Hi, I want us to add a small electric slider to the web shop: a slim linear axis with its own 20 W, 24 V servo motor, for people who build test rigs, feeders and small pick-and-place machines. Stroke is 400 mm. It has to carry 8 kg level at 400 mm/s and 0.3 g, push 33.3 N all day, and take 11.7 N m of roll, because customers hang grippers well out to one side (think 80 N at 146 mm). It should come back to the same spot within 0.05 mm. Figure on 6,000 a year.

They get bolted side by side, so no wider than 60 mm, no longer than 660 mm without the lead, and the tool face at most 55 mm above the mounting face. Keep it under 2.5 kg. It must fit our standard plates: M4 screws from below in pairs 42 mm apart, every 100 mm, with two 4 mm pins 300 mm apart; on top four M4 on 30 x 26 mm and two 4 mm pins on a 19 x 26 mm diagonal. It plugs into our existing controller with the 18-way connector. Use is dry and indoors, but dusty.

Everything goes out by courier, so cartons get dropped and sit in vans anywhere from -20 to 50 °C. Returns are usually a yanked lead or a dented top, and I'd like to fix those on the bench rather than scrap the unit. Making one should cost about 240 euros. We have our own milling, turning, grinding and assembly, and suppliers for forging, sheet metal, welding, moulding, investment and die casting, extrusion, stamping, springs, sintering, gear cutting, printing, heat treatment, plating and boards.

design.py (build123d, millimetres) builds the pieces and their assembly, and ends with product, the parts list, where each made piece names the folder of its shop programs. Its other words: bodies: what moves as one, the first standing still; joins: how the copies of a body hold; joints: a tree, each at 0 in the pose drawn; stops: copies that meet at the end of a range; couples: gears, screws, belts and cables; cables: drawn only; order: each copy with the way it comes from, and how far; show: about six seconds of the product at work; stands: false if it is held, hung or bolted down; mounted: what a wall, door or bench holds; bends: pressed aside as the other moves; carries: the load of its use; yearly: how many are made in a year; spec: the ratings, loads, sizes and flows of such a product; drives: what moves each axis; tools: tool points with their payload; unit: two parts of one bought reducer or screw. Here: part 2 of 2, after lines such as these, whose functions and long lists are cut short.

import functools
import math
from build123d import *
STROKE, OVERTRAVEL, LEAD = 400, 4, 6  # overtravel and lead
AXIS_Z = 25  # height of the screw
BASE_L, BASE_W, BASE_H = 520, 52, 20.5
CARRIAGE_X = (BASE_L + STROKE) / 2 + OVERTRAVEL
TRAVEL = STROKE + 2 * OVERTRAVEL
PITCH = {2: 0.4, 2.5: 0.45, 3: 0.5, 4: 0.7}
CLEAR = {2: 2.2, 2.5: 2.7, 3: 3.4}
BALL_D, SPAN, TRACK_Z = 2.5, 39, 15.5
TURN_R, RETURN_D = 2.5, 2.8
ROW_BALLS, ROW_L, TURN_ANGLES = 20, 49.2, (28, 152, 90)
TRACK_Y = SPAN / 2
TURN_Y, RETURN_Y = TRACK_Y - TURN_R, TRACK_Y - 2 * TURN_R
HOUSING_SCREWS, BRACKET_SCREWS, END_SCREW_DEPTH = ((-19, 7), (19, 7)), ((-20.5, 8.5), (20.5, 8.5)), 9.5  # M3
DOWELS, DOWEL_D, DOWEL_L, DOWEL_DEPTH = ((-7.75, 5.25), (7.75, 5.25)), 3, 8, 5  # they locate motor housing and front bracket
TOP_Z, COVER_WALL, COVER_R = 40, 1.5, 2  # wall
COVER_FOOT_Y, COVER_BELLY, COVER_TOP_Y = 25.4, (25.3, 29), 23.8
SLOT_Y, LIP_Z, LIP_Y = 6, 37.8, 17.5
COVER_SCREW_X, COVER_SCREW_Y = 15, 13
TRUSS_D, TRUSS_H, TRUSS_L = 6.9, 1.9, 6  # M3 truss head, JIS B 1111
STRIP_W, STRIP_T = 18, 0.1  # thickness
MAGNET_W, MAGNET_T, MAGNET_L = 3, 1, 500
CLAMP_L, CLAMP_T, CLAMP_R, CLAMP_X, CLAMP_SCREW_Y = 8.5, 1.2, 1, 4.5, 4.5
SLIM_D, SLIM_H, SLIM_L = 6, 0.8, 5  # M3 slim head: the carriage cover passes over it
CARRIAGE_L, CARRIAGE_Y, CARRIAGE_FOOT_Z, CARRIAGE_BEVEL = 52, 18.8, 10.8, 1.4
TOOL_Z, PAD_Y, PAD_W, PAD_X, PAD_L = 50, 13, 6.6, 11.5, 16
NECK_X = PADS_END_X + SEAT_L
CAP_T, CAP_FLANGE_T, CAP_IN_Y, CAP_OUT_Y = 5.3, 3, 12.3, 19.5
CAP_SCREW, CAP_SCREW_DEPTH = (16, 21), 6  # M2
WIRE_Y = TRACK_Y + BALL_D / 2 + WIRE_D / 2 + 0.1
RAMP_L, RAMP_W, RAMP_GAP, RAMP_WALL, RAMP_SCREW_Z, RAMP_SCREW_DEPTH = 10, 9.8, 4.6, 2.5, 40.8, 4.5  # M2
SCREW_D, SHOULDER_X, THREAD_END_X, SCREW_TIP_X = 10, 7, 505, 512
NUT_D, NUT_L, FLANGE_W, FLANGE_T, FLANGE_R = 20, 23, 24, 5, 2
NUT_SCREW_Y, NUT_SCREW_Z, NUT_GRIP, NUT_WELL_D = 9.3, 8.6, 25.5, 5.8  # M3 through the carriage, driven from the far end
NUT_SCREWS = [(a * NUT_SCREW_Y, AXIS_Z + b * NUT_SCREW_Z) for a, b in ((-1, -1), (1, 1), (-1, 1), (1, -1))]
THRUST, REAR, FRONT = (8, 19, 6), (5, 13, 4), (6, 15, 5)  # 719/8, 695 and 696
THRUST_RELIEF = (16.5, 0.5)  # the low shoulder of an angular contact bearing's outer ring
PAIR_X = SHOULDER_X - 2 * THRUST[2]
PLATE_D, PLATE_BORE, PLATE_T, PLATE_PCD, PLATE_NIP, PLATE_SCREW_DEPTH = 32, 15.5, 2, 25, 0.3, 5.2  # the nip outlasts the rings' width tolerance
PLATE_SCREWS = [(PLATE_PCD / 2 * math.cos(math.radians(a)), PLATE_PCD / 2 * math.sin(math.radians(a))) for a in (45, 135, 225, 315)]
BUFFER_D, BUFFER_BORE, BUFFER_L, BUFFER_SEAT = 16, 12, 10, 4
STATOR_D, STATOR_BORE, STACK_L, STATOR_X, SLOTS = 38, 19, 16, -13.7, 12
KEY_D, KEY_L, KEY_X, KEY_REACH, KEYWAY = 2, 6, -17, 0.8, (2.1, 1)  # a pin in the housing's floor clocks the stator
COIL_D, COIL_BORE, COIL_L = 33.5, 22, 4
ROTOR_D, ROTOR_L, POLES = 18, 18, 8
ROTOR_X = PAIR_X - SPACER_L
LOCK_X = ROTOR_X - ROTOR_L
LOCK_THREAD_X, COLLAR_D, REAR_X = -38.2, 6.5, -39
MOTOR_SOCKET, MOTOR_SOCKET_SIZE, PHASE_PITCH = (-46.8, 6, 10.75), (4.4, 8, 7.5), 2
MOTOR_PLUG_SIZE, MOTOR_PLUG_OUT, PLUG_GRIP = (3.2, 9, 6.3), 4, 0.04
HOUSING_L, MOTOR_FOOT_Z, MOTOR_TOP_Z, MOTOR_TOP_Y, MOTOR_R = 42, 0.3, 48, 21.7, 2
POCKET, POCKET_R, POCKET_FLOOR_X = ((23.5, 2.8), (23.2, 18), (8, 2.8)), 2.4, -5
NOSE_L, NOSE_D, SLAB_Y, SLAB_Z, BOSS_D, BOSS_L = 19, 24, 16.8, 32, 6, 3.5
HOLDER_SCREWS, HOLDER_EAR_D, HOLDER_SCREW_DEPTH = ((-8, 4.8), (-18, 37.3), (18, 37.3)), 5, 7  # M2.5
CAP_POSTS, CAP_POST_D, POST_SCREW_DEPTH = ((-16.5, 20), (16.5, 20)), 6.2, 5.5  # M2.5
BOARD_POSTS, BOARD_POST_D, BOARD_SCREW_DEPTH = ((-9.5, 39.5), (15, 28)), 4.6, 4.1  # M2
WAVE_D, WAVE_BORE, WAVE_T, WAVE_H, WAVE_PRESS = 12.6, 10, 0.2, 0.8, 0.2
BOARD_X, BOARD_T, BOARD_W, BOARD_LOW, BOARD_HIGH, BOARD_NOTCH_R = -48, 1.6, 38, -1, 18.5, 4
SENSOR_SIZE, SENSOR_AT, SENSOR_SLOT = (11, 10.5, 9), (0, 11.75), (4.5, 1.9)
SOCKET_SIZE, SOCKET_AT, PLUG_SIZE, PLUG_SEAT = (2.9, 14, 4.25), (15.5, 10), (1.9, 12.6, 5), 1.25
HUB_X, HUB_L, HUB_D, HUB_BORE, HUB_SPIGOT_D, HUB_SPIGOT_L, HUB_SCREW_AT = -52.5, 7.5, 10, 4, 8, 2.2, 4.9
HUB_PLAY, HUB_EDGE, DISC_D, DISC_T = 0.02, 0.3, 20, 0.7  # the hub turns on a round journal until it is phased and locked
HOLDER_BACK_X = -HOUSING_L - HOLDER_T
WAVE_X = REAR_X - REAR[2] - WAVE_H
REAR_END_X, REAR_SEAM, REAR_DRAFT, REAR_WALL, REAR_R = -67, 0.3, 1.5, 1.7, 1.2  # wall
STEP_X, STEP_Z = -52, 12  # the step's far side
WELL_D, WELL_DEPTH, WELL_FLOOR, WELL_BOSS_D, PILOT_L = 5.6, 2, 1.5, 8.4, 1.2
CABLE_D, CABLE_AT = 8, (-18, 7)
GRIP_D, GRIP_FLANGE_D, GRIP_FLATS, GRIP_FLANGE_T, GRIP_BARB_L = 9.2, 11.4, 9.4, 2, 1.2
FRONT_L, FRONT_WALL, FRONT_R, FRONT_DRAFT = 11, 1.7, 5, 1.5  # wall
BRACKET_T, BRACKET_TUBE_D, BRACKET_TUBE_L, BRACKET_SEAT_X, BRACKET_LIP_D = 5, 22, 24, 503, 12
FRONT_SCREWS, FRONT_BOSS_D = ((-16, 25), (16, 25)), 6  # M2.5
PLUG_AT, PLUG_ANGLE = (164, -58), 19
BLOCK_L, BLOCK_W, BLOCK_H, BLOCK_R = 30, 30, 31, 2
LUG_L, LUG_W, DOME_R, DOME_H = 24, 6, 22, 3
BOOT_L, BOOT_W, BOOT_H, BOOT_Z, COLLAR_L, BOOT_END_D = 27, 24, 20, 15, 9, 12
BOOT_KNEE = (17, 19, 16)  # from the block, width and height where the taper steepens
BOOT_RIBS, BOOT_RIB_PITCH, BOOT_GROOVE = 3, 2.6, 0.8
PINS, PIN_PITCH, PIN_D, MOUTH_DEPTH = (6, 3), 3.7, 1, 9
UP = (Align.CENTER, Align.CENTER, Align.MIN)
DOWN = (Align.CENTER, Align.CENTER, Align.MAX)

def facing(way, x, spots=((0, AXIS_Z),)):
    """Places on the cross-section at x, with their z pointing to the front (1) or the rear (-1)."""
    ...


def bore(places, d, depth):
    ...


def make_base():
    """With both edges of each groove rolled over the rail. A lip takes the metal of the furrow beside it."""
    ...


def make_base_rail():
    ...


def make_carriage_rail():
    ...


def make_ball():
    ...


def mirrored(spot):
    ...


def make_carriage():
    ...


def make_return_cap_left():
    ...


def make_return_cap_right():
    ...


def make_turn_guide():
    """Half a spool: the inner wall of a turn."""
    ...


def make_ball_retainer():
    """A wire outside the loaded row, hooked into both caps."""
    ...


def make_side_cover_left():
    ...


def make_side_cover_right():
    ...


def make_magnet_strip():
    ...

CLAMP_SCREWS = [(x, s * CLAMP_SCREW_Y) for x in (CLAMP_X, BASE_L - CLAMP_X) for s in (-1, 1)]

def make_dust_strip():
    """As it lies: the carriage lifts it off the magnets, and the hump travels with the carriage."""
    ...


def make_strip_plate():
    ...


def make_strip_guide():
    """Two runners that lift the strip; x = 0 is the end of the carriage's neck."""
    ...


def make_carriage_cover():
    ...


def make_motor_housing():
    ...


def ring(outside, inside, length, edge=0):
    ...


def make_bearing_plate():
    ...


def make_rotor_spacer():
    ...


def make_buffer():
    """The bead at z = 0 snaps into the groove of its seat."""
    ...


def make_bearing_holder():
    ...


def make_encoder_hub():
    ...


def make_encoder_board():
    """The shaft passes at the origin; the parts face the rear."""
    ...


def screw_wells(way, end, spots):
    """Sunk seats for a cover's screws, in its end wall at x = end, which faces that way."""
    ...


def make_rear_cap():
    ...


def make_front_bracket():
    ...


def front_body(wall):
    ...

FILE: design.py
def make_front_cover():
    with BuildPart() as cover:
        add(front_body(0))
        add(front_body(FRONT_WALL), mode=Mode.SUBTRACT)
        for side in (-1, 1):  # the base's shoulder runs on along the cover
            with BuildSketch(Plane.YZ.offset(BASE_L)) as shoulder:
                foot, belly, eave, out = (side * COVER_FOOT_Y, BASE_H), (side * COVER_BELLY[0], COVER_BELLY[1]), (side * COVER_TOP_Y, TOP_Z), side * BASE_W
                with BuildLine():
                    ThreePointArc(foot, belly, eave)
                    Polyline(eave, (out, TOP_Z), (out, BASE_H), foot)
                make_face()
            extrude(shoulder.sketch, amount=FRONT_L, dir=(1, 0, 0), taper=-FRONT_DRAFT, mode=Mode.SUBTRACT)
        screw_wells(1, BASE_L + FRONT_L, FRONT_SCREWS)
    return cover.part


# ---------------------------------------------------------------- bought units


def make_ball_screw():
    """Along z, which is the product's x. The ball thread is drawn at its major diameter."""
    steps = [(HUB_X - HUB_L, HUB_X, HUB_BORE), (HUB_X, REAR_X, REAR[0]), (REAR_X, LOCK_THREAD_X, COLLAR_D), (LOCK_THREAD_X, SHOULDER_X, THRUST[0]),
             (SHOULDER_X, THREAD_END_X, SCREW_D), (THREAD_END_X, SCREW_TIP_X, FRONT[0])]
    with BuildPart() as screw:
        for start, end, d in steps:
            with Locations((0, 0, start)):
                Cylinder(d / 2, end - start, align=UP)
        for z, d, width in ((HUB_X - HUB_L, HUB_BORE, 0.3), (HUB_X, REAR[0], 0.2), (LOCK_THREAD_X, THRUST[0], 0.5), (THREAD_END_X, SCREW_D, 0.8), (SCREW_TIP_X, FRONT[0], 0.5)):
            rims = screw.edges().filter_by(GeomType.CIRCLE)
            chamfer([e for e in rims if abs(e.arc_center.Z - z) < 0.01 and abs(e.radius - d / 2) < 0.01], width)
        hexagon_socket(SCREW_TIP_X, 3, 3.5)  # a key holds the shaft while the lock nut is tightened
    return screw.part


FLANGE_HOLES = [(AXIS_Z - z, y) for y, z in NUT_SCREWS]


def make_ball_nut():
    """The flange, tapped M3, seats with its face at z = 0."""
    with BuildPart() as nut:
        with BuildSketch():
            RectangleRounded(FLANGE_W, FLANGE_W, FLANGE_R)
            with Locations(*FLANGE_HOLES):
                Circle(3 / 2, mode=Mode.SUBTRACT)
        extrude(amount=-FLANGE_T)
        Cylinder(NUT_D / 2, NUT_L, align=UP)
        chamfer(nut.edges().sort_by(Axis.Z)[-1], 0.6)
        Hole(SCREW_D / 2)
        bore([Pos(0, 0, NUT_L)], SCREW_D + 5, 1)  # seat of the wiper
    return nut.part


def make_inner_ring(size):
    inside, outside, width = size
    return ring(inside + 0.32 * (outside - inside), inside, width)


def make_outer_ring(size):
    inside, outside, width = size
    with BuildPart() as outer:
        Cylinder(outside / 2, width, align=UP)
        chamfer(outer.edges().filter_by(GeomType.CIRCLE), 0.3)
        Hole((inside + 0.32 * (outside - inside) + 0.5) / 2)
    return outer.part


def make_thrust_outer_ring():
    """Its back is at z = 0, and lies against the back of its mate."""
    with BuildPart() as outer:
        add(make_outer_ring(THRUST))
        bore([Pos(0, 0, THRUST[2])], *THRUST_RELIEF)
    return outer.part


def make_stator_stack():
    with BuildPart() as stack:
        with BuildSketch():
            Circle(STATOR_D / 2)
            Circle(STATOR_BORE / 2, mode=Mode.SUBTRACT)
            with PolarLocations(STATOR_BORE / 2, SLOTS, 180 / SLOTS):  # slot mouths between the teeth
                Rectangle(2.4, 1.2, mode=Mode.SUBTRACT)
            with Locations((-STATOR_D / 2, 0)):  # keyway, behind a tooth
                Rectangle(2 * KEYWAY[1], KEYWAY[0], mode=Mode.SUBTRACT)
        extrude(amount=STACK_L)
    return stack.part


def make_stator_winding():
    """The coils' heads at both ends of the stack."""
    with BuildPart() as winding:
        with Locations((0, 0, -COIL_L), (0, 0, STACK_L)):
            add(ring(COIL_D, COIL_BORE, COIL_L, 1))
        with Locations((0, 0, -COIL_L), (0, 0, STACK_L + COIL_L)):
            with PolarLocations((COIL_D + COIL_BORE) / 4, SLOTS, 180 / SLOTS):
                Box(COIL_D / 4, 0.7, 1.5 * COIL_L, mode=Mode.SUBTRACT)
    return winding.part


def make_stator_socket():
    """A three-way socket on a stem from the coils, its mouth toward -y."""
    x, y, z = MOTOR_SOCKET
    with BuildPart() as socket:
        with Locations(MOTOR_SOCKET):
            Box(*MOTOR_SOCKET_SIZE)
        with Locations((x, y - 1, z + 1)):
            Box(STATOR_X - STACK_L - COIL_L - x, 4, 3.5, align=(Align.MIN, Align.CENTER, Align.CENTER))
        with Locations(motor_plug_at()):
            add(make_motor_plug(PLUG_GRIP), mode=Mode.SUBTRACT)
    return socket.part


def motor_plug_at():
    x, y, z = MOTOR_SOCKET
    return Pos(x, y - MOTOR_SOCKET_SIZE[1] / 2 - MOTOR_PLUG_OUT + MOTOR_PLUG_SIZE[1] / 2, z)


def make_motor_plug(grip=0):
    """With grip, the socket's mouth."""
    thick, length, width = MOTOR_PLUG_SIZE
    with BuildPart() as plug:
        Box(thick - grip, length, width - grip)
        chamfer(plug.edges().filter_by(Axis.Y).group_by(Axis.X)[0], 0.7)  # key
    return plug.part


def make_rotor():
    with BuildPart() as rotor:
        with BuildSketch():
            Circle(ROTOR_D / 2)
            Circle((THRUST[0] + 0.03) / 2, mode=Mode.SUBTRACT)
            with PolarLocations(ROTOR_D / 2, POLES):  # between the magnets
                Rectangle(3, 0.6, mode=Mode.SUBTRACT)
        extrude(amount=ROTOR_L)
    return rotor.part


def make_wave_washer():
    def rim(radius):
        wave, turns = (WAVE_H + WAVE_PRESS - WAVE_T) / 2, [math.radians(10 * k) for k in range(36)]
        return Edge.make_spline([(radius * math.cos(a), radius * math.sin(a), wave + wave * math.cos(3 * a)) for a in turns], periodic=True)

    with BuildPart() as washer:
        extrude(Face.make_surface_from_curves(rim(WAVE_BORE / 2), rim(WAVE_D / 2)), amount=WAVE_T, dir=(0, 0, 1))
    return washer.part


def make_encoder_disc():
    return ring(DISC_D, HUB_SPIGOT_D + 0.04, DISC_T)


DISC_X = HUB_X - HUB_SPIGOT_L + DISC_T / 2


def make_encoder_sensor():
    with BuildPart() as sensor:
        Box(*SENSOR_SIZE, align=UP)
        chamfer(sensor.edges().group_by(Axis.Z)[-1], 0.6)
        with Locations((0, -SENSOR_SIZE[1] / 2, BOARD_X - BOARD_T - DISC_X)):  # the disc runs in this slot
            Box(SENSOR_SIZE[0], 2 * SENSOR_SLOT[0], SENSOR_SLOT[1], mode=Mode.SUBTRACT)
    return sensor.part


def make_encoder_plug(grip=0):
    """With grip, the socket's mouth."""
    thick, width, length = PLUG_SIZE
    with BuildPart() as plug:
        Box(thick - grip, width - grip, length, align=UP)
        chamfer(plug.edges().filter_by(Axis.Z).group_by(Axis.X)[0], 0.5)  # key
    return plug.part


def make_encoder_socket():
    with BuildPart() as socket:
        Box(*SOCKET_SIZE, align=UP)
        with Locations((0, 0, PLUG_SEAT)):
            add(make_encoder_plug(PLUG_GRIP), mode=Mode.SUBTRACT)
    return socket.part


TAG_T, TAG_L = 0.4, 7


def make_earth_tag():
    with BuildPart() as tag:
        with BuildSketch():
            Circle(HOLDER_EAR_D / 2 - 0.1)
            Rectangle(2.4, TAG_L, align=(Align.CENTER, Align.MIN))
            Circle(CLEAR[2.5] / 2, mode=Mode.SUBTRACT)
        extrude(amount=TAG_T)
    return tag.part


def make_cord_grip():
    """Moulded on the cable; the cap's wall lies from z = 0 inward. The flange inside takes a pull, the barb outside a push."""
    with BuildPart() as grip:
        with Locations((0, 0, -GRIP_BARB_L)):
            Cone(GRIP_D / 2 - 0.1, GRIP_D / 2 + 0.7, GRIP_BARB_L, align=UP)
        Box(GRIP_FLATS, GRIP_FLANGE_D, GRIP_D, mode=Mode.INTERSECT)
        Cylinder(GRIP_D / 2, REAR_WALL, align=UP)
        with BuildSketch(Plane.XY.offset(REAR_WALL)):  # its flat lies on the cap's floor
            Circle(GRIP_FLANGE_D / 2)
            with Locations((GRIP_FLATS / 2, 0)):
                Rectangle(GRIP_FLANGE_D, GRIP_FLANGE_D, align=(Align.MIN, Align.CENTER), mode=Mode.SUBTRACT)
        extrude(amount=GRIP_FLANGE_T)
        Hole(CABLE_D / 2)
    return grip.part


def make_connector():
    """Lying along x, its rear face at x = 0."""
    with BuildPart() as block:
        with BuildSketch():
            Rectangle(BLOCK_L, BLOCK_W, align=(Align.MIN, Align.CENTER))
            with Locations((0, BLOCK_W / 2)):  # housing of the latch
                Rectangle(LUG_L, LUG_W, align=Align.MIN)
        extrude(amount=BLOCK_H)
        fillet(block.edges(), BLOCK_R)
        with BuildPart():  # thumb pad
            with Locations((BLOCK_L / 2, -2, BLOCK_H + DOME_H - DOME_R)):
                Sphere(DOME_R)
            split(bisect_by=Plane.XY.offset(BLOCK_H - 1))
        with BuildSketch(Plane.YZ.offset(BLOCK_L)):
            with Locations((0, BLOCK_H / 2)):
                RectangleRounded(BLOCK_W - 5, BLOCK_H - 10, 1)
                with GridLocations(PIN_PITCH, PIN_PITCH, *PINS):
                    Circle(PIN_D / 2, mode=Mode.SUBTRACT)
        extrude(amount=-MOUTH_DEPTH, mode=Mode.SUBTRACT)
    return block.part


def make_connector_boot():
    with BuildPart() as boot:
        for back, width, high in ((0, BOOT_W, BOOT_H), BOOT_KNEE, (BOOT_L, BOOT_END_D, BOOT_END_D)):
            with BuildSketch(Plane.YZ.offset(-back)):
                with Locations((0, BOOT_Z)):
                    RectangleRounded(width, high, 4)
        loft(ruled=True)
        with Locations(*facing(-1, -BOOT_L, [(0, BOOT_Z)])):
            Cylinder(BOOT_END_D / 2 - 0.2, COLLAR_L, align=UP)
        fillet(boot.edges().sort_by(Axis.X)[0], 0.8)
        for k in range(BOOT_RIBS):  # grooves between the collar's ribs
            with Locations(*facing(-1, -BOOT_L - k * BOOT_RIB_PITCH, [(0, BOOT_Z)])):
                add(ring(2 * BOOT_END_D, BOOT_END_D - 2 * BOOT_GROOVE, BOOT_GROOVE), mode=Mode.SUBTRACT)
        bore(facing(-1, -BOOT_L - COLLAR_L, [(0, BOOT_Z)]), CABLE_D, BOOT_L + COLLAR_L)
    return boot.part


# Screws: head diameter, head height and key, by standard and size
CAP_HEADS = {2: (3.8, 2, 1.5), 2.5: (4.5, 2.5, 2), 3: (5.5, 3, 2.5)}  # ISO 4762
BUTTON_HEADS = {2.5: (4.7, 1.4, 1.5)}  # ISO 7380


def shank(size, length):
    with Locations((0, 0, -length)):
        Cone(0.38 * size, size / 2, 0.12 * size, align=UP)
    Cylinder(size / 2, length - 0.12 * size, align=DOWN)


def hexagon_socket(z, key, depth):
    with BuildSketch(Plane.XY.offset(z)) as socket:
        RegularPolygon(key / 2, 6, major_radius=False)
    extrude(socket.sketch, amount=-depth, mode=Mode.SUBTRACT)


def dome(d, height, flat):
    """A domed head with a short rim and a flat on top."""
    rim, top = (d / 2, 0.15 * height), (flat / 2, height)
    with BuildSketch(Plane.XZ) as section:
        with BuildLine():
            Polyline(top, (0, height), (0, 0), (d / 2, 0), rim)
            SagittaArc(top, rim, 0.04 * d)
        make_face()
    revolve(section.sketch, axis=Axis.Z)


def make_cap_screw(size, length):
    d, height, key = CAP_HEADS[size]
    with BuildPart() as screw:
        Cylinder(d / 2, height, align=UP)
        chamfer(screw.edges().sort_by(Axis.Z)[-1], 0.08 * size)
        shank(size, length)
        hexagon_socket(height, key, 0.55 * height)
    return screw.part


def make_button_screw(size, length):
    d, height, key = BUTTON_HEADS[size]
    with BuildPart() as screw:
        dome(d, height, 0.42 * d)
        shank(size, length)
        hexagon_socket(height, key, 0.6 * height)
    return screw.part


def make_truss_screw():
    with BuildPart() as screw:
        dome(TRUSS_D, TRUSS_H, 2)
        shank(3, TRUSS_L)
        with Locations((0, 0, TRUSS_H)):  # cross recess
            Box(2.9, 0.7, 1.3, align=DOWN, mode=Mode.SUBTRACT)
            Box(0.7, 2.9, 1.3, align=DOWN, mode=Mode.SUBTRACT)
    return screw.part


def make_slim_screw():
    with BuildPart() as screw:
        Cylinder(SLIM_D / 2, SLIM_H, align=UP)
        chamfer(screw.edges().sort_by(Axis.Z)[-1], 0.2)
        shank(3, SLIM_L)
        hexagon_socket(SLIM_H, 1.5, 1.5)
    return screw.part


def make_set_screw():
    with BuildPart() as screw:
        shank(2.5, 3)
        hexagon_socket(0, 1.3, 1.2)
    return screw.part


def make_lock_nut():
    flats, corners, height = 13, 15.1, 6.8  # ISO 4032 M8 x 1
    with BuildPart() as nut:
        Cylinder(corners / 2, height, align=UP)
        chamfer(nut.edges().filter_by(GeomType.CIRCLE), 0.9)
        with BuildSketch():
            RegularPolygon(flats / 2, 6, major_radius=False)
        extrude(amount=height, mode=Mode.INTERSECT)
        Hole(THRUST[0] / 2)
    return nut.part


def make_dowel(d, length):
    with BuildPart() as pin:
        Cylinder(d / 2, length, align=UP)
        chamfer(pin.edges().filter_by(GeomType.CIRCLE), 0.1 * d)
    return pin.part


# ---------------------------------------------------------------- where the pieces stand

SLIDER = Pos(CARRIAGE_X, 0, 0)
CARRIAGE_ENDS = {way: CARRIAGE_X + way * CARRIAGE_L / 2 for way in (-1, 1)}
BOARD = Plane((BOARD_X, 0, AXIS_Z), x_dir=(0, -1, 0), z_dir=(-1, 0, 0)).location
CONNECTOR = Pos(*PLUG_AT) * Rot(0, 0, PLUG_ANGLE)
ROW = [CARRIAGE_X + ROW_L * (k / (ROW_BALLS - 1) - 0.5) for k in range(ROW_BALLS)]
BALL_ROWS = [[(x, side * y, TRACK_Z) for x in ROW] for y in (RETURN_Y, TRACK_Y) for side in (-1, 1)]
BALL_TURNS = [[(CARRIAGE_ENDS[way] + way * TURN_R * math.sin(math.radians(a)), side * (TURN_Y + TURN_R * math.cos(math.radians(a))), TRACK_Z)
               for side in (-1, 1) for a in TURN_ANGLES] for way in (-1, 1)]


def on_axis(x, way=1):
    return facing(way, x)[0]


def at_end(way, reach):
    """On the carriage, that far from its middle, turned to face that end."""
    return Pos(CARRIAGE_X + way * reach, 0, 0) * Rot(0, 0, 90 - 90 * way)


if __name__ == "__main__":
    base_rail, carriage_rail, ball, dowel = make_base_rail(), make_carriage_rail(), make_ball(), make_dowel(DOWEL_D, DOWEL_L)
    cap_left, cap_right, turn_guide, retainer = make_return_cap_left(), make_return_cap_right(), make_turn_guide(), make_ball_retainer()
    strip_guide, strip_plate, magnet, buffer = make_strip_guide(), make_strip_plate(), make_magnet_strip(), make_buffer()
    thrust_inner, thrust_outer = make_inner_ring(THRUST), make_thrust_outer_ring()
    m2x5, m2x6, m2x8, m25x8, m3x12, m3x30 = (make_cap_screw(*size) for size in ((2, 5), (2, 6), (2, 8), (2.5, 8), (3, 12), (3, 30)))
    button_m25, slim, truss = make_button_screw(2.5, 6), make_slim_screw(), make_truss_screw()
    assembly = Compound(children=[
        Location() * make_base(),  # Base-1
        *[Location((BASE_L / 2, s * TRACK_Y, TRACK_Z), (90 * s, 0, 0)) * base_rail for s in (-1, 1)],  # Base rail
        *[place * dowel for place in facing(-1, DOWEL_DEPTH, DOWELS) + facing(1, BASE_L - DOWEL_DEPTH, DOWELS)],  # Dowel
        SLIDER * make_carriage(),  # Carriage-1
        *[Location((CARRIAGE_X, s * TRACK_Y, TRACK_Z), (-90 * s, 0, 0)) * carriage_rail for s in (-1, 1)],  # Carriage rail
        *[Location(spot) * ball for run in BALL_ROWS + BALL_TURNS for spot in run],  # Ball
        *[at_end(way, CARRIAGE_L / 2) * Pos(0, way * s * TURN_Y, TRACK_Z) * turn_guide for way in (-1, 1) for s in (-1, 1)],  # Turn guide
        *[at_end(way, CARRIAGE_L / 2) * cap_left for way in (-1, 1)],  # Return cap left
        *[at_end(way, CARRIAGE_L / 2) * cap_right for way in (-1, 1)],  # Return cap right
        *[place * m2x8 for way in (-1, 1) for place in facing(way, CARRIAGE_ENDS[way] + way * CAP_FLANGE_T, mirrored(CAP_SCREW))],  # Return cap screw
        *[Location((CARRIAGE_X, s * WIRE_Y, TRACK_Z), (0, 0, 90 - 90 * s)) * retainer for s in (-1, 1)],  # Ball retainer
        *[at_end(way, NECK_X) * strip_guide for way in (-1, 1)],  # Strip guide
        *[facing(way, CARRIAGE_X + way * (NECK_X + RAMP_WALL), [(0, RAMP_SCREW_Z)])[0] * m2x6 for way in (-1, 1)],  # Strip guide screw
        SLIDER * make_carriage_cover(),  # Carriage cover-1
        on_axis(0) * make_ball_screw(),  # Ball screw-1
        on_axis(CARRIAGE_ENDS[-1]) * make_ball_nut(),  # Ball nut-1
        *[place * m3x30 for place in facing(1, CARRIAGE_ENDS[-1] + NUT_GRIP, NUT_SCREWS)],  # Nut screw
        Location() * make_motor_housing(),  # Motor housing-1
        *[place * m3x12 for place in facing(-1, POCKET_FLOOR_X, HOUSING_SCREWS) + facing(1, BASE_L + BRACKET_T, BRACKET_SCREWS)],  # End screw
        *[on_axis(PAIR_X + THRUST[2], way) * thrust_inner for way in (1, -1)],  # Thrust bearing inner
        *[on_axis(PAIR_X + THRUST[2], way) * thrust_outer for way in (1, -1)],  # Thrust bearing outer
        on_axis(PAIR_X, -1) * make_bearing_plate(),  # Bearing plate-1
        *[place * button_m25 for place in facing(-1, PAIR_X - PLATE_T, [(y, AXIS_Z + z) for y, z in PLATE_SCREWS])],  # Plate screw
        on_axis(NOSE_L - BUFFER_SEAT) * buffer,  # Buffer-1
        on_axis(BASE_L - BRACKET_TUBE_L + BUFFER_SEAT, -1) * buffer,  # Buffer-2
        Location((KEY_X, 0, AXIS_Z - STATOR_D / 2 + KEY_REACH - KEY_L)) * make_dowel(KEY_D, KEY_L),  # Stator pin-1
        on_axis(STATOR_X, -1) * make_stator_stack(),  # Stator-1
        on_axis(STATOR_X, -1) * make_stator_winding(),  # Stator winding-1
        Location() * make_stator_socket(),  # Stator socket-1
        on_axis(PAIR_X, -1) * make_rotor_spacer(),  # Rotor spacer-1
        on_axis(ROTOR_X, -1) * make_rotor(),  # Rotor-1
        on_axis(LOCK_X, -1) * make_lock_nut(),  # Lock nut-1
        on_axis(REAR_X, -1) * make_inner_ring(REAR),  # Rear bearing inner-1
        on_axis(REAR_X, -1) * make_outer_ring(REAR),  # Rear bearing outer-1
        on_axis(WAVE_X) * make_wave_washer(),  # Wave washer-1
        Location() * make_bearing_holder(),  # Bearing holder-1
        facing(-1, HOLDER_BACK_X, HOLDER_SCREWS)[0] * make_earth_tag(),  # Earth tag-1
        *[place * m25x8 for place in facing(-1, HOLDER_BACK_X - TAG_T, HOLDER_SCREWS[:1]) + facing(-1, HOLDER_BACK_X, HOLDER_SCREWS[1:])],  # Holder screw
        on_axis(HUB_X, -1) * Rot(0, 0, 90) * make_encoder_hub(),  # Encoder hub-1
        on_axis(DISC_X + DISC_T / 2, -1) * make_encoder_disc(),  # Encoder disc-1
        Location((HUB_X - HUB_SCREW_AT, HUB_D / 2, AXIS_Z), (-90, 0, 0)) * make_set_screw(),  # Hub set screw-1
        BOARD * make_encoder_board(),  # Encoder board-1
        BOARD * Pos(*SENSOR_AT, BOARD_T) * make_encoder_sensor(),  # Encoder sensor-1
        BOARD * Pos(*SOCKET_AT, BOARD_T) * make_encoder_socket(),  # Encoder socket-1
        *[place * m2x5 for place in facing(-1, BOARD_X - BOARD_T, BOARD_POSTS)],  # Board screw
        BOARD * Pos(*SOCKET_AT, BOARD_T + PLUG_SEAT) * make_encoder_plug(),  # Encoder plug-1
        motor_plug_at() * make_motor_plug(),  # Motor plug-1
        Location() * make_rear_cap(),  # Rear cap-1
        facing(1, STEP_X, [CABLE_AT])[0] * make_cord_grip(),  # Cord grip-1
        *[place * button_m25 for place in facing(-1, REAR_END_X + WELL_DEPTH, CAP_POSTS) + facing(1, BASE_L + FRONT_L - WELL_DEPTH, FRONT_SCREWS)],  # End cover screw
        Location() * make_front_bracket(),  # Front bracket-1
        on_axis(THREAD_END_X) * make_inner_ring(FRONT),  # Front bearing inner-1
        on_axis(THREAD_END_X) * make_outer_ring(FRONT),  # Front bearing outer-1
        Location() * make_front_cover(),  # Front cover-1
        Location() * make_side_cover_right(),  # Side cover right-1
        Location() * make_side_cover_left(),  # Side cover left-1
        *[Location((BASE_L / 2, s * (SLOT_Y + MAGNET_W / 2), TOP_Z - MAGNET_T / 2)) * magnet for s in (-1, 1)],  # Magnet strip
        *[Location((x, s * COVER_SCREW_Y, TOP_Z)) * truss for x in (COVER_SCREW_X, BASE_L - COVER_SCREW_X) for s in (-1, 1)],  # Side cover screw
        Location() * make_dust_strip(),  # Dust strip-1
        *[Location((x, 0, TOP_Z + STRIP_T)) * strip_plate for x in (CLAMP_X, BASE_L - CLAMP_X)],  # Strip plate
        *[Location((x, y, TOP_Z + STRIP_T + CLAMP_T)) * slim for x, y in CLAMP_SCREWS],  # Strip screw
        CONNECTOR * make_connector(),  # Connector-1
        CONNECTOR * make_connector_boot(),  # Connector boot-1
    ])


# ---------------------------------------------------------------- the product


def copies(name, first, last=None):
    return [f"{name}-{k}" for k in (range(first, last + 1) if last else range(1, first + 1))]


def put(names, way, travel, **more):
    return {"put": [names] if isinstance(names, str) else names, "from": way, "travel": travel, **more}


def made(folder, material, finish, **more):
    return {"folder": folder, "material": material, "finish": finish, **more}


def bought(name, material, finish, grams, **more):
    return {"bought": name, "material": material, "finish": finish, "grams": grams, **more}


def thread(male, d, pitch, start, end, at=(0, 0)):
    return {"male": male, "d": d, "pitch": pitch, "from": [*at, start], "to": [*at, end]}


def wire(d, finish, *points):
    return {"d": d, "finish": finish, "through": [["base", list(spot), list(way)] for spot, way in points]}


FORE, AFT, LEFT, RIGHT, ABOVE = [1, 0, 0], [-1, 0, 0], [0, 1, 0], [0, -1, 0], [0, 0, 1]
BALLS = 4 * ROW_BALLS + 4 * len(TURN_ANGLES)
TURN_BALLS = copies("Ball", 4 * ROW_BALLS + 1, BALLS)
MOTOR = "frameless brushless servo motor 38 x 16, 20 W, 24 V, 0.064 N m, 1.3 A, with socket"
BALL_SCREW = "rolled ball screw and nut 10 x 6, C10, balls picked to fit for at most 0.02 mm of play, thread 498 long, ends and flange machined to order"
# The lock nut closes the gap that is ground between the inner rings; the pair stays tight up to 170 N of thrust.
THRUST_PAIR = "angular contact ball bearing 719/8, 8 x 19 x 6, 25 degrees, greased, of a pair matched back to back for 60 N of preload"
CONNECTOR_NAME = "cable connector, 18 contacts, 5 A, with boot"
SILVER, GREY, DARK = "#a9a79b paint", "#94948a plastic", "#7b786e plastic"
BOOT_END = (CONNECTOR * Pos(-BOOT_L - COLLAR_L, 0, BOOT_Z)).position
BOOT_WAY = (math.cos(math.radians(PLUG_ANGLE)), math.sin(math.radians(PLUG_ANGLE)), 0)
GRIP_X = STEP_X + REAR_WALL + GRIP_FLANGE_T  # the jacket ends here
CABLE_Y, CABLE_Z = CABLE_AT
MOTOR_PLUG_Y = MOTOR_SOCKET[1] - MOTOR_SOCKET_SIZE[1] / 2 - MOTOR_PLUG_OUT
ENCODER_PLUG_END = (BOARD * Pos(*SOCKET_AT, BOARD_T + PLUG_SEAT + PLUG_SIZE[2])).position
LOOP_X, LOOP_R, LOOP_Y, CORE_PITCH = -26, 3.4, -21.6, 1.2
EARTH_Z, PHASE_Z = 4.3, 6.7


def filled_cap(k, name, way):
    """A return cap lies face up and takes its balls and its turn guide, which its seat locates."""
    balls = TURN_BALLS[(k - 1) * len(TURN_ANGLES):k * len(TURN_ANGLES)]
    inward = [-v for v in way]
    return [{"group": f"turn {k}", "steps": [{"put": [name]}, *[put(ball, inward, 10) for ball in reversed(balls)], put(f"Turn guide-{k}", inward, 10)]},
            put(f"@turn {k}", way, 12)]


def spare_loop(z):
    """Slack in the housing's corner pocket: with it the plugs and the earth screw are reached while the cap hangs aside."""
    return [((GRIP_X, CABLE_Y - 1.5, z), FORE), ((LOOP_X, LOOP_Y, z), FORE), ((LOOP_X + LOOP_R, LOOP_Y + LOOP_R, z), LEFT),
            ((LOOP_X, LOOP_Y + 2 * LOOP_R, z), AFT), ((-HOUSING_L, LOOP_Y + 2 * LOOP_R, z), AFT)]


product = {
    "name": "Linear slider servo actuator, 400 mm stroke",
    "yearly": 6000,
    "pieces": {
        "Base": made("base", "aluminium 6063-T6", "#aeab9c anodised aluminium", set=True),
        "Base rail": made("base_rail", "bearing steel 100Cr6", "bright steel"),
        "Carriage": made("carriage", "aluminium 6063-T6", "#aeab9c aluminium"),
        "Carriage rail": made("carriage_rail", "bearing steel 100Cr6", "bright steel"),
        "Return cap left": made("return_cap_left", "acetal (POM)", "black plastic"),
        "Return cap right": made("return_cap_right", "acetal (POM)", "black plastic"),
        "Turn guide": made("turn_guide", "acetal (POM)", "white plastic"),
        "Ball retainer": made("ball_retainer", "stainless spring steel 301", "stainless steel", flexible=True),
        "Strip guide": made("strip_guide", "acetal (POM)", "white plastic"),
        "Carriage cover": made("carriage_cover", "acetal (POM)", GREY),  # its end ribs slide on the strip
        "Motor housing": made("motor_housing", "aluminium A380", SILVER),
        "Bearing plate": made("bearing_plate", "structural steel S355", "zinc steel"),
        "Buffer": made("buffer", "TPU", "#c8a046 plastic"),  # 92 Shore A
        "Rotor spacer": made("rotor_spacer", "free-cutting steel 11SMnPb30", "blackened steel"),
        "Bearing holder": made("bearing_holder", "aluminium A380", "aluminium"),
        "Encoder hub": made("encoder_hub", "aluminium 6061-T6", "aluminium"),
        "Encoder board": made("encoder_board", "FR4", "green"),
        "Rear cap": made("rear_cap", "ABS", DARK),
        "Front bracket": made("front_bracket", "aluminium A380", "#aeab9c aluminium"),
        "Front cover": made("front_cover", "ABS", DARK),
        "Side cover left": made("side_cover_left", "aluminium 6063-T6", "#aeab9c anodised aluminium"),
        "Side cover right": made("side_cover_right", "aluminium 6063-T6", "#aeab9c anodised aluminium"),
        "Magnet strip": made("magnet_strip", "rubber NBR", "black rubber"),  # ferrite-filled and magnetised
        "Dust strip": made("dust_strip", "stainless spring steel 301", "#8a8175 stainless steel", flexible=True),  # full hard, which makes it magnetic

        "Strip plate": made("strip_plate", "stainless steel 304", "stainless steel"),
        "Ball": bought("steel ball 2.5, grade G10, stocked in gauges of 1 um from -10 to +10", "bearing steel", "chrome", 0.064),
        "Dowel": {"bought": "ISO2338 3x8"},
        "Stator pin": {"bought": "ISO2338 2x6"},
        "Ball screw": bought(BALL_SCREW, "bearing steel", "bright steel", 290,
                             threads=[thread(True, SCREW_D, LEAD, SHOULDER_X, THREAD_END_X), thread(True, THRUST[0], 1, LOCK_THREAD_X, LOCK_X + 1.5)]),
        "Ball nut": bought(BALL_SCREW, "bearing steel", "grey steel", 55,
                           threads=[thread(False, SCREW_D, LEAD, -FLANGE_T, NUT_L - 1), *[thread(False, 3, PITCH[3], 0, -FLANGE_T, at) for at in FLANGE_HOLES]]),
        "Thrust bearing inner": bought(THRUST_PAIR, "bearing steel", "steel", 2.3),
        "Thrust bearing outer": bought(THRUST_PAIR, "bearing steel", "steel", 4.7),
        "Rear bearing inner": {"bought": "BEARING 695"},
        "Rear bearing outer": {"bought": "BEARING 695"},
        "Front bearing inner": {"bought": "BEARING 696"},
        "Front bearing outer": {"bought": "BEARING 696"},
        "Stator": bought(MOTOR, "laminated silicon steel", "steel", 75),
        "Stator winding": bought(MOTOR, "copper", "copper", 35),
        "Stator socket": bought(MOTOR, "PA6", "white plastic", 0.6),
        # rotor and stator are one kit; named apart because they go in at different steps
        "Rotor": bought("magnet rotor 18 x 18, 8 poles, bore 8, of the 20 W frameless servo motor", "steel ring with neodymium magnets", "nickel", 27),
        "Lock nut": {"bought": "ISO4032 M8x1"},
        "Wave washer": bought("wave spring washer 12.6 x 10 x 0.2, free height 1.15, 16 N at 0.8", "spring steel", "bright steel", 0.072, flexible=True),
        "Encoder disc": bought("glass code disc 20 x 8, 1024 lines, index and commutation tracks", "glass", "chrome", 0.5),
        "Encoder sensor": bought("slotted optical encoder module, 5 V, A B Z U V W", "PC", "black plastic", 1.2),
        "Encoder socket": bought("board socket, 12 ways, 1 mm pitch, keyed", "PA6", "white plastic", 0.2),
        "Encoder plug": bought("crimp plug, 12 ways, 1 mm pitch, keyed", "PA6", "white plastic", 0.15),
        "Motor plug": bought("crimp plug, 3 ways, 2 mm pitch, 4 A, keyed", "PA6", "white plastic", 0.2),
        "Earth tag": bought("earth solder tag M2.5", "brass", "tin", 0.1),
        "Cord grip": bought("cord grip grommet, moulded on the 8 mm cable", "rubber", "black rubber", 0.2),
        "Connector": bought(CONNECTOR_NAME, "PA6", "black plastic", 28),
        "Connector boot": bought(CONNECTOR_NAME, "PVC", "black plastic", 7),
        "Return cap screw": {"bought": "ISO4762 M2x8"},
        "Strip guide screw": {"bought": "ISO4762 M2x6"},
        "Board screw": {"bought": "ISO4762 M2x5"},
        "Holder screw": {"bought": "ISO4762 M2.5x8"},
        "Nut screw": {"bought": "ISO4762 M3x30"},
        "End screw": {"bought": "ISO4762 M3x12"},
        "Plate screw": {"bought": "ISO7380 M2.5x6"},
        "End cover screw": {"bought": "ISO7380 M2.5x6"},
        "Strip screw": bought("slim head socket screw M3 x 5, head 6 x 0.8", "stainless steel", "stainless steel", 0.4, threads=[thread(True, 3, PITCH[3], 0, -SLIM_L)]),
        "Hub set screw": {"bought": "ISO4026 M2.5x3"},
        "Side cover screw": bought("cross-recessed truss head screw M3 x 6, JIS B 1111", "steel", "chrome", 0.6, threads=[thread(True, 3, PITCH[3], 0, -TRUSS_L)]),
    },
    "bodies": {
        "base": ["Base-1"],
        "slider": ["Carriage-1", "Carriage cover-1", "Ball nut-1", *copies("Carriage rail", 2), *copies("Ball", BALLS), *copies("Turn guide", 4),
                   *copies("Return cap left", 2), *copies("Return cap right", 2), *copies("Return cap screw", 4), *copies("Ball retainer", 2),
                   *copies("Strip guide", 2), *copies("Strip guide screw", 2), *copies("Nut screw", 4)],
        "spindle": ["Ball screw-1", *copies("Thrust bearing inner", 2), "Rotor spacer-1", "Rotor-1", "Lock nut-1", "Rear bearing inner-1",
                    "Front bearing inner-1", "Encoder hub-1", "Encoder disc-1", "Hub set screw-1"],
    },
    "joins": [
        *[[name, "Base-1", "press"] for name in copies("Dowel", 4)],
        ["Stator pin-1", "Motor housing-1", "press"],
        *[["Base-1", name, "stake"] for name in copies("Base rail", 2)],
        *[[name, "Carriage-1", "glue"] for name in copies("Carriage rail", 2)],
        ["Ball retainer-1", "Return cap left-1", "snap"], ["Ball retainer-1", "Return cap right-2", "snap"],
        ["Ball retainer-2", "Return cap right-1", "snap"], ["Ball retainer-2", "Return cap left-2", "snap"],
        ["Carriage cover-1", "Carriage-1", "snap"],
        ["Buffer-1", "Motor housing-1", "snap"], ["Buffer-2", "Front bracket-1", "snap"],
        ["Stator-1", "Motor housing-1", "glue"], ["Rotor-1", "Ball screw-1", "glue"], ["Encoder disc-1", "Encoder hub-1", "glue"],
        ["Lock nut-1", "Ball screw-1", "glue"], ["Hub set screw-1", "Encoder hub-1", "glue"],  # thread locker
        ["Rear bearing inner-1", "Ball screw-1", "press"], ["Front bearing inner-1", "Ball screw-1", "press"],  # k5 journals, drawn at their nominal size
        ["Encoder sensor-1", "Encoder board-1", "solder"], ["Encoder socket-1", "Encoder board-1", "solder"],
        ["Encoder plug-1", "Encoder socket-1", "press"], ["Motor plug-1", "Stator socket-1", "press"],
        ["Cord grip-1", "Rear cap-1", "snap"],
        ["Magnet strip-1", "Side cover right-1", "glue"], ["Magnet strip-2", "Side cover left-1", "glue"],
    ],
    "joints": [
        {"name": "slide", "type": "slide", "on": "base", "moves": "slider", "at": [CARRIAGE_X, 0, TRACK_Z], "axis": FORE, "range": [-TRAVEL, 0]},
        {"name": "screw", "type": "hinge", "on": "base", "moves": "spindle", "at": [SHOULDER_X, 0, AXIS_Z], "axis": FORE},
    ],
    "stops": [{"joint": "slide", "at": -TRAVEL, "between": ["Ball nut-1", "Buffer-1"]}, {"joint": "slide", "at": 0, "between": ["Carriage-1", "Buffer-2"]}],
    "couples": [{"follows": "screw", "drive": "slide", "ratio": -360 / LEAD, "between": ["Ball screw-1", "Ball nut-1"], "unit": True}],
    "bends": [["Dust strip-1", name] for name in ("Carriage-1", "Carriage cover-1", *copies("Strip guide", 2), *copies("Strip guide screw", 2))],
    # The motor gives 60 N rated and 180 N peak at the nut; 8 kg at 0.3 g take 44 N with friction and the screw's inertia.
    "drives": [{"joint": "slide", "by": ["Stator-1", "Rotor-1"], "rated": 33.3, "peak": 100, "speed": 400, "brake": False}],
    "tools": [{"on": "Carriage-1", "at": [CARRIAGE_X, 0, TOOL_Z], "payload_kg": 8}],
    # Supplies, from the controller through the 18-way connector; its stop circuit cuts the motor rail:
    #   motor rail, 24 V, 1.3 A rated and 4 A peak: servo drive, pigtail, three 0.3 mm2 phase wires, motor plug, stator
    #   encoder rail, 5 V, 0.1 A: pigtail, encoder lead, encoder plug, board with its line driver, sensor
    #   A, B and Z (RS-422 pairs) and U, V and W return to the controller's encoder input by the same lead
    #   earth: pigtail, earth wire, tag under a screw of the bearing holder. There is no brake, limit switch or fan.
    "cables": [
        wire(CABLE_D, "black rubber", ((GRIP_X, CABLE_Y, CABLE_Z), AFT), ((STEP_X - GRIP_BARB_L, CABLE_Y, CABLE_Z), AFT), ((-65, -27.5, 6), (-1, -1, -0.1)),
             ((-77, -44, 4.6), (-0.1, -1, -0.04)), ((-56, -58, 4.2), (1, -0.17, 0)), ((16, -68, 4.2), (1, -0.12, 0)), ((85, -75, 7), (1, -0.04, 0.14)), (BOOT_END, BOOT_WAY)),
        *[wire(1.1, colour, *spare_loop(PHASE_Z + CORE_PITCH * k), ((-45.9, -11.6, PHASE_Z + 2.2 + CORE_PITCH * k), (0, 1, 0.7)),
               ((MOTOR_SOCKET[0], MOTOR_PLUG_Y, MOTOR_SOCKET[2] + PHASE_PITCH * k), LEFT)) for k, colour in ((-1, "red"), (0, "white"), (1, "black"))],
        wire(1.1, "green", *spare_loop(EARTH_Z), ((-44.2, LOOP_Y + 2 * LOOP_R, EARTH_Z), AFT), ((-47.9, -11, EARTH_Z), LEFT),
             ((HOLDER_BACK_X - TAG_T - 0.5, HOLDER_SCREWS[0][0] + TAG_L - 0.5, HOLDER_SCREWS[0][1]), (1, 0.8, 0))),
        wire(2, "grey", ((GRIP_X, CABLE_Y + 0.6, CABLE_Z + 2.2), FORE), ((-44.4, -19.2, 12.6), (0, -0.5, 1)), ((GRIP_X, -21, 16), AFT),
             ((-56, -21.3, 21), (-0.8, 0, 1)), ((-62, -18.3, 30), (0, 0.6, 1)), (ENCODER_PLUG_END, FORE)),
    ],
    "order": [
        put("Base-1", ABOVE, 30),
        {"put": ["Base rail-1"], "path": [[0, 5, 0], [0, 0, 20]]},
        {"put": ["Base rail-2"], "path": [[0, -5, 0], [0, 0, 20]]},  # both are rolled in, then their tracks are ground in one clamping
        put(copies("Dowel", 2), AFT, 12),
        put(copies("Dowel", 3, 4), FORE, 12),
        {"group": "slider", "steps": [
            {"put": ["Carriage-1"]},
            put("Carriage rail-1", RIGHT, 10),
            put("Carriage rail-2", LEFT, 10),  # ground in place once the glue has set
            # Gauging: the spans of base and carriage are measured over balls, and their difference picks the balls' gauge.
            *filled_cap(1, "Return cap left-1", AFT),
            *filled_cap(2, "Return cap right-1", AFT),
            put(copies("Return cap screw", 2), AFT, 14),  # 0.04 N m, which the acetal bears for good
            *[put(name, FORE, 60) for name in copies("Ball", 2 * ROW_BALLS)],
            *[put(name, RIGHT, 10) for name in copies("Ball", 2 * ROW_BALLS + 1, 3 * ROW_BALLS)],  # grease holds these rows until the retainers are on
            *[put(name, LEFT, 10) for name in copies("Ball", 3 * ROW_BALLS + 1, 4 * ROW_BALLS)],
            *filled_cap(3, "Return cap right-2", FORE),
            *filled_cap(4, "Return cap left-2", FORE),
            put(copies("Return cap screw", 3, 4), FORE, 14),
            put("Ball retainer-1", RIGHT, 10),
            put("Ball retainer-2", LEFT, 10),
            put(["Ball screw-1", "Ball nut-1"], AFT, 90),
            put(copies("Nut screw", 2), FORE, 60),  # snug: the nut still floats
            put("Strip guide-1", ABOVE, 20),
            put("Strip guide screw-1", AFT, 25),
            put("Strip guide-2", ABOVE, 20),
            put("Strip guide screw-2", FORE, 25)]},
        put("@slider", FORE, 600),  # off a loading rail that butts on the base's tracks
        {"group": "motor", "steps": [
            {"put": ["Motor housing-1"]},
            put(["Thrust bearing inner-1", "Thrust bearing outer-1"], AFT, 60),
            put(["Thrust bearing inner-2", "Thrust bearing outer-2"], AFT, 60),
            put("Bearing plate-1", AFT, 50),
            put(copies("Plate screw", 4), AFT, 50),  # crosswise to 0.18 N m, with thread locker: the plate bears on the ring alone, and more would dish it
            put("Stator pin-1", [0, 0, -1], 10),
            put(["Stator-1", "Stator winding-1", "Stator socket-1"], AFT, 45),
            put("Buffer-1", FORE, 15)]},
        put("@motor", AFT, 100),
        put(copies("End screw", 2), AFT, 75),
        put("Rotor spacer-1", AFT, 65),
        put("Rotor-1", AFT, 55),
        put("Lock nut-1", AFT, 35),  # 2 N m, which the inner rings, the spacer and the thread's shoulder bear
        # With the carriage at the motor end the bearing pair centres the nut; all four screws are tightened there, along the open channel.
        put(copies("Nut screw", 3, 4), FORE, 60),
        put(["Rear bearing inner-1", "Rear bearing outer-1"], AFT, 30),
        {"group": "holder", "steps": [{"put": ["Bearing holder-1"]}, put("Wave washer-1", FORE, 12)]},
        put("@holder", AFT, 30),
        put("Earth tag-1", AFT, 25),
        put(copies("Holder screw", 3), AFT, 35),
        {"group": "bracket", "steps": [{"put": ["Front bracket-1"]}, put("Buffer-2", AFT, 15)]},
        put("@bracket", FORE, 45),
        put(copies("End screw", 3, 4), FORE, 20),
        put(["Front bearing inner-1", "Front bearing outer-1"], FORE, 30),  # pressed on with the shaft's rear end backed up
        {"group": "code wheel", "steps": [{"put": ["Encoder hub-1"]}, put("Encoder disc-1", FORE, 8)]},
        put("@code wheel", AFT, 18),
        {"group": "encoder", "steps": [{"put": ["Encoder board-1"]}, put(["Encoder sensor-1", "Encoder socket-1"], AFT, 10)]},
        put("@encoder", ABOVE, 30),
        put(copies("Board screw", 2), AFT, 25),
        {"put": ["Motor plug-1"], "path": [[0, -6, 0], [-25, 0, 0]]},
        put("Encoder plug-1", AFT, 15),
        # Phasing: direct current from U to V pulls the rotor into line, and the hub is turned on the shaft until the U track switches.
        # Of the four such places, that one is taken which sets the index nearest to half a lead from the home buffer. Then the hub is locked.
        put("Hub set screw-1", LEFT, 25),
        {"group": "cap", "steps": [{"put": ["Rear cap-1"]}, put("Cord grip-1", FORE, 20)]},  # the pigtail goes through from inside, before it has its connector
        put("@cap", AFT, 30),
        put(copies("End cover screw", 2), AFT, 12),  # 0.08 N m, here and on the front cover, which the ABS bears for good
        {"group": "right cover", "steps": [{"put": ["Side cover right-1"]}, put("Magnet strip-1", ABOVE, 8)]},
        put("@right cover", RIGHT, 30),
        {"group": "left cover", "steps": [{"put": ["Side cover left-1"]}, put("Magnet strip-2", ABOVE, 8)]},
        put("@left cover", LEFT, 30),
        put(copies("Side cover screw", 4), ABOVE, 20),
        put("Dust strip-1", ABOVE, 20),
        put(copies("Strip plate", 2), ABOVE, 15),
        put(copies("Strip screw", 4), ABOVE, 15),
        put("Carriage cover-1", ABOVE, 20),
        put("Front cover-1", FORE, 15),
        put(copies("End cover screw", 3, 4), FORE, 12),
        put(["Connector-1", "Connector boot-1"], ABOVE, 60),
    ],
    "show": [
        {"move": {"slide": -OVERTRAVEL - STROKE}, "seconds": 2},
        {"move": {"slide": -OVERTRAVEL - STROKE * 3 / 4}, "seconds": 0.8},
        {"move": {"slide": -OVERTRAVEL - STROKE / 4}, "seconds": 1.2},
        {"move": {"slide": -OVERTRAVEL - STROKE / 2}, "seconds": 0.8},
        {"move": {"slide": 0}, "seconds": 1.2},
    ],
    "stands": False, "mounted": ["Base-1"],  # bolted to the machine by the ten M4 threads in its feet
    "carries": [{"on": ["Carriage-1"], "newtons": 80}],
    "spec": {
        "size": [BASE_L + FRONT_L - REAR_END_X, None, TOOL_Z],
        "mates": [["Carriage-1", "M4"], ["Base-1", "M4"]],
        "loads": [{"on": "Carriage-1", "newtons": 80, "way": [0, 0, -1], "at": [CARRIAGE_X, 146, TOOL_Z]},  # 11.7 N m of roll
                  {"on": "Carriage-1", "newtons": 180, "way": AFT, "at": [CARRIAGE_X, 0, TOOL_Z]}],  # the motor's stall thrust
        "grams": 2000,
        "volts": 24,
        "watts": 20,
        "work": [{"drive": "screw", "by": "motor", "out": "slide", "travel": TRAVEL, "newtons": 33.3, "rated": 64}],
    },
}
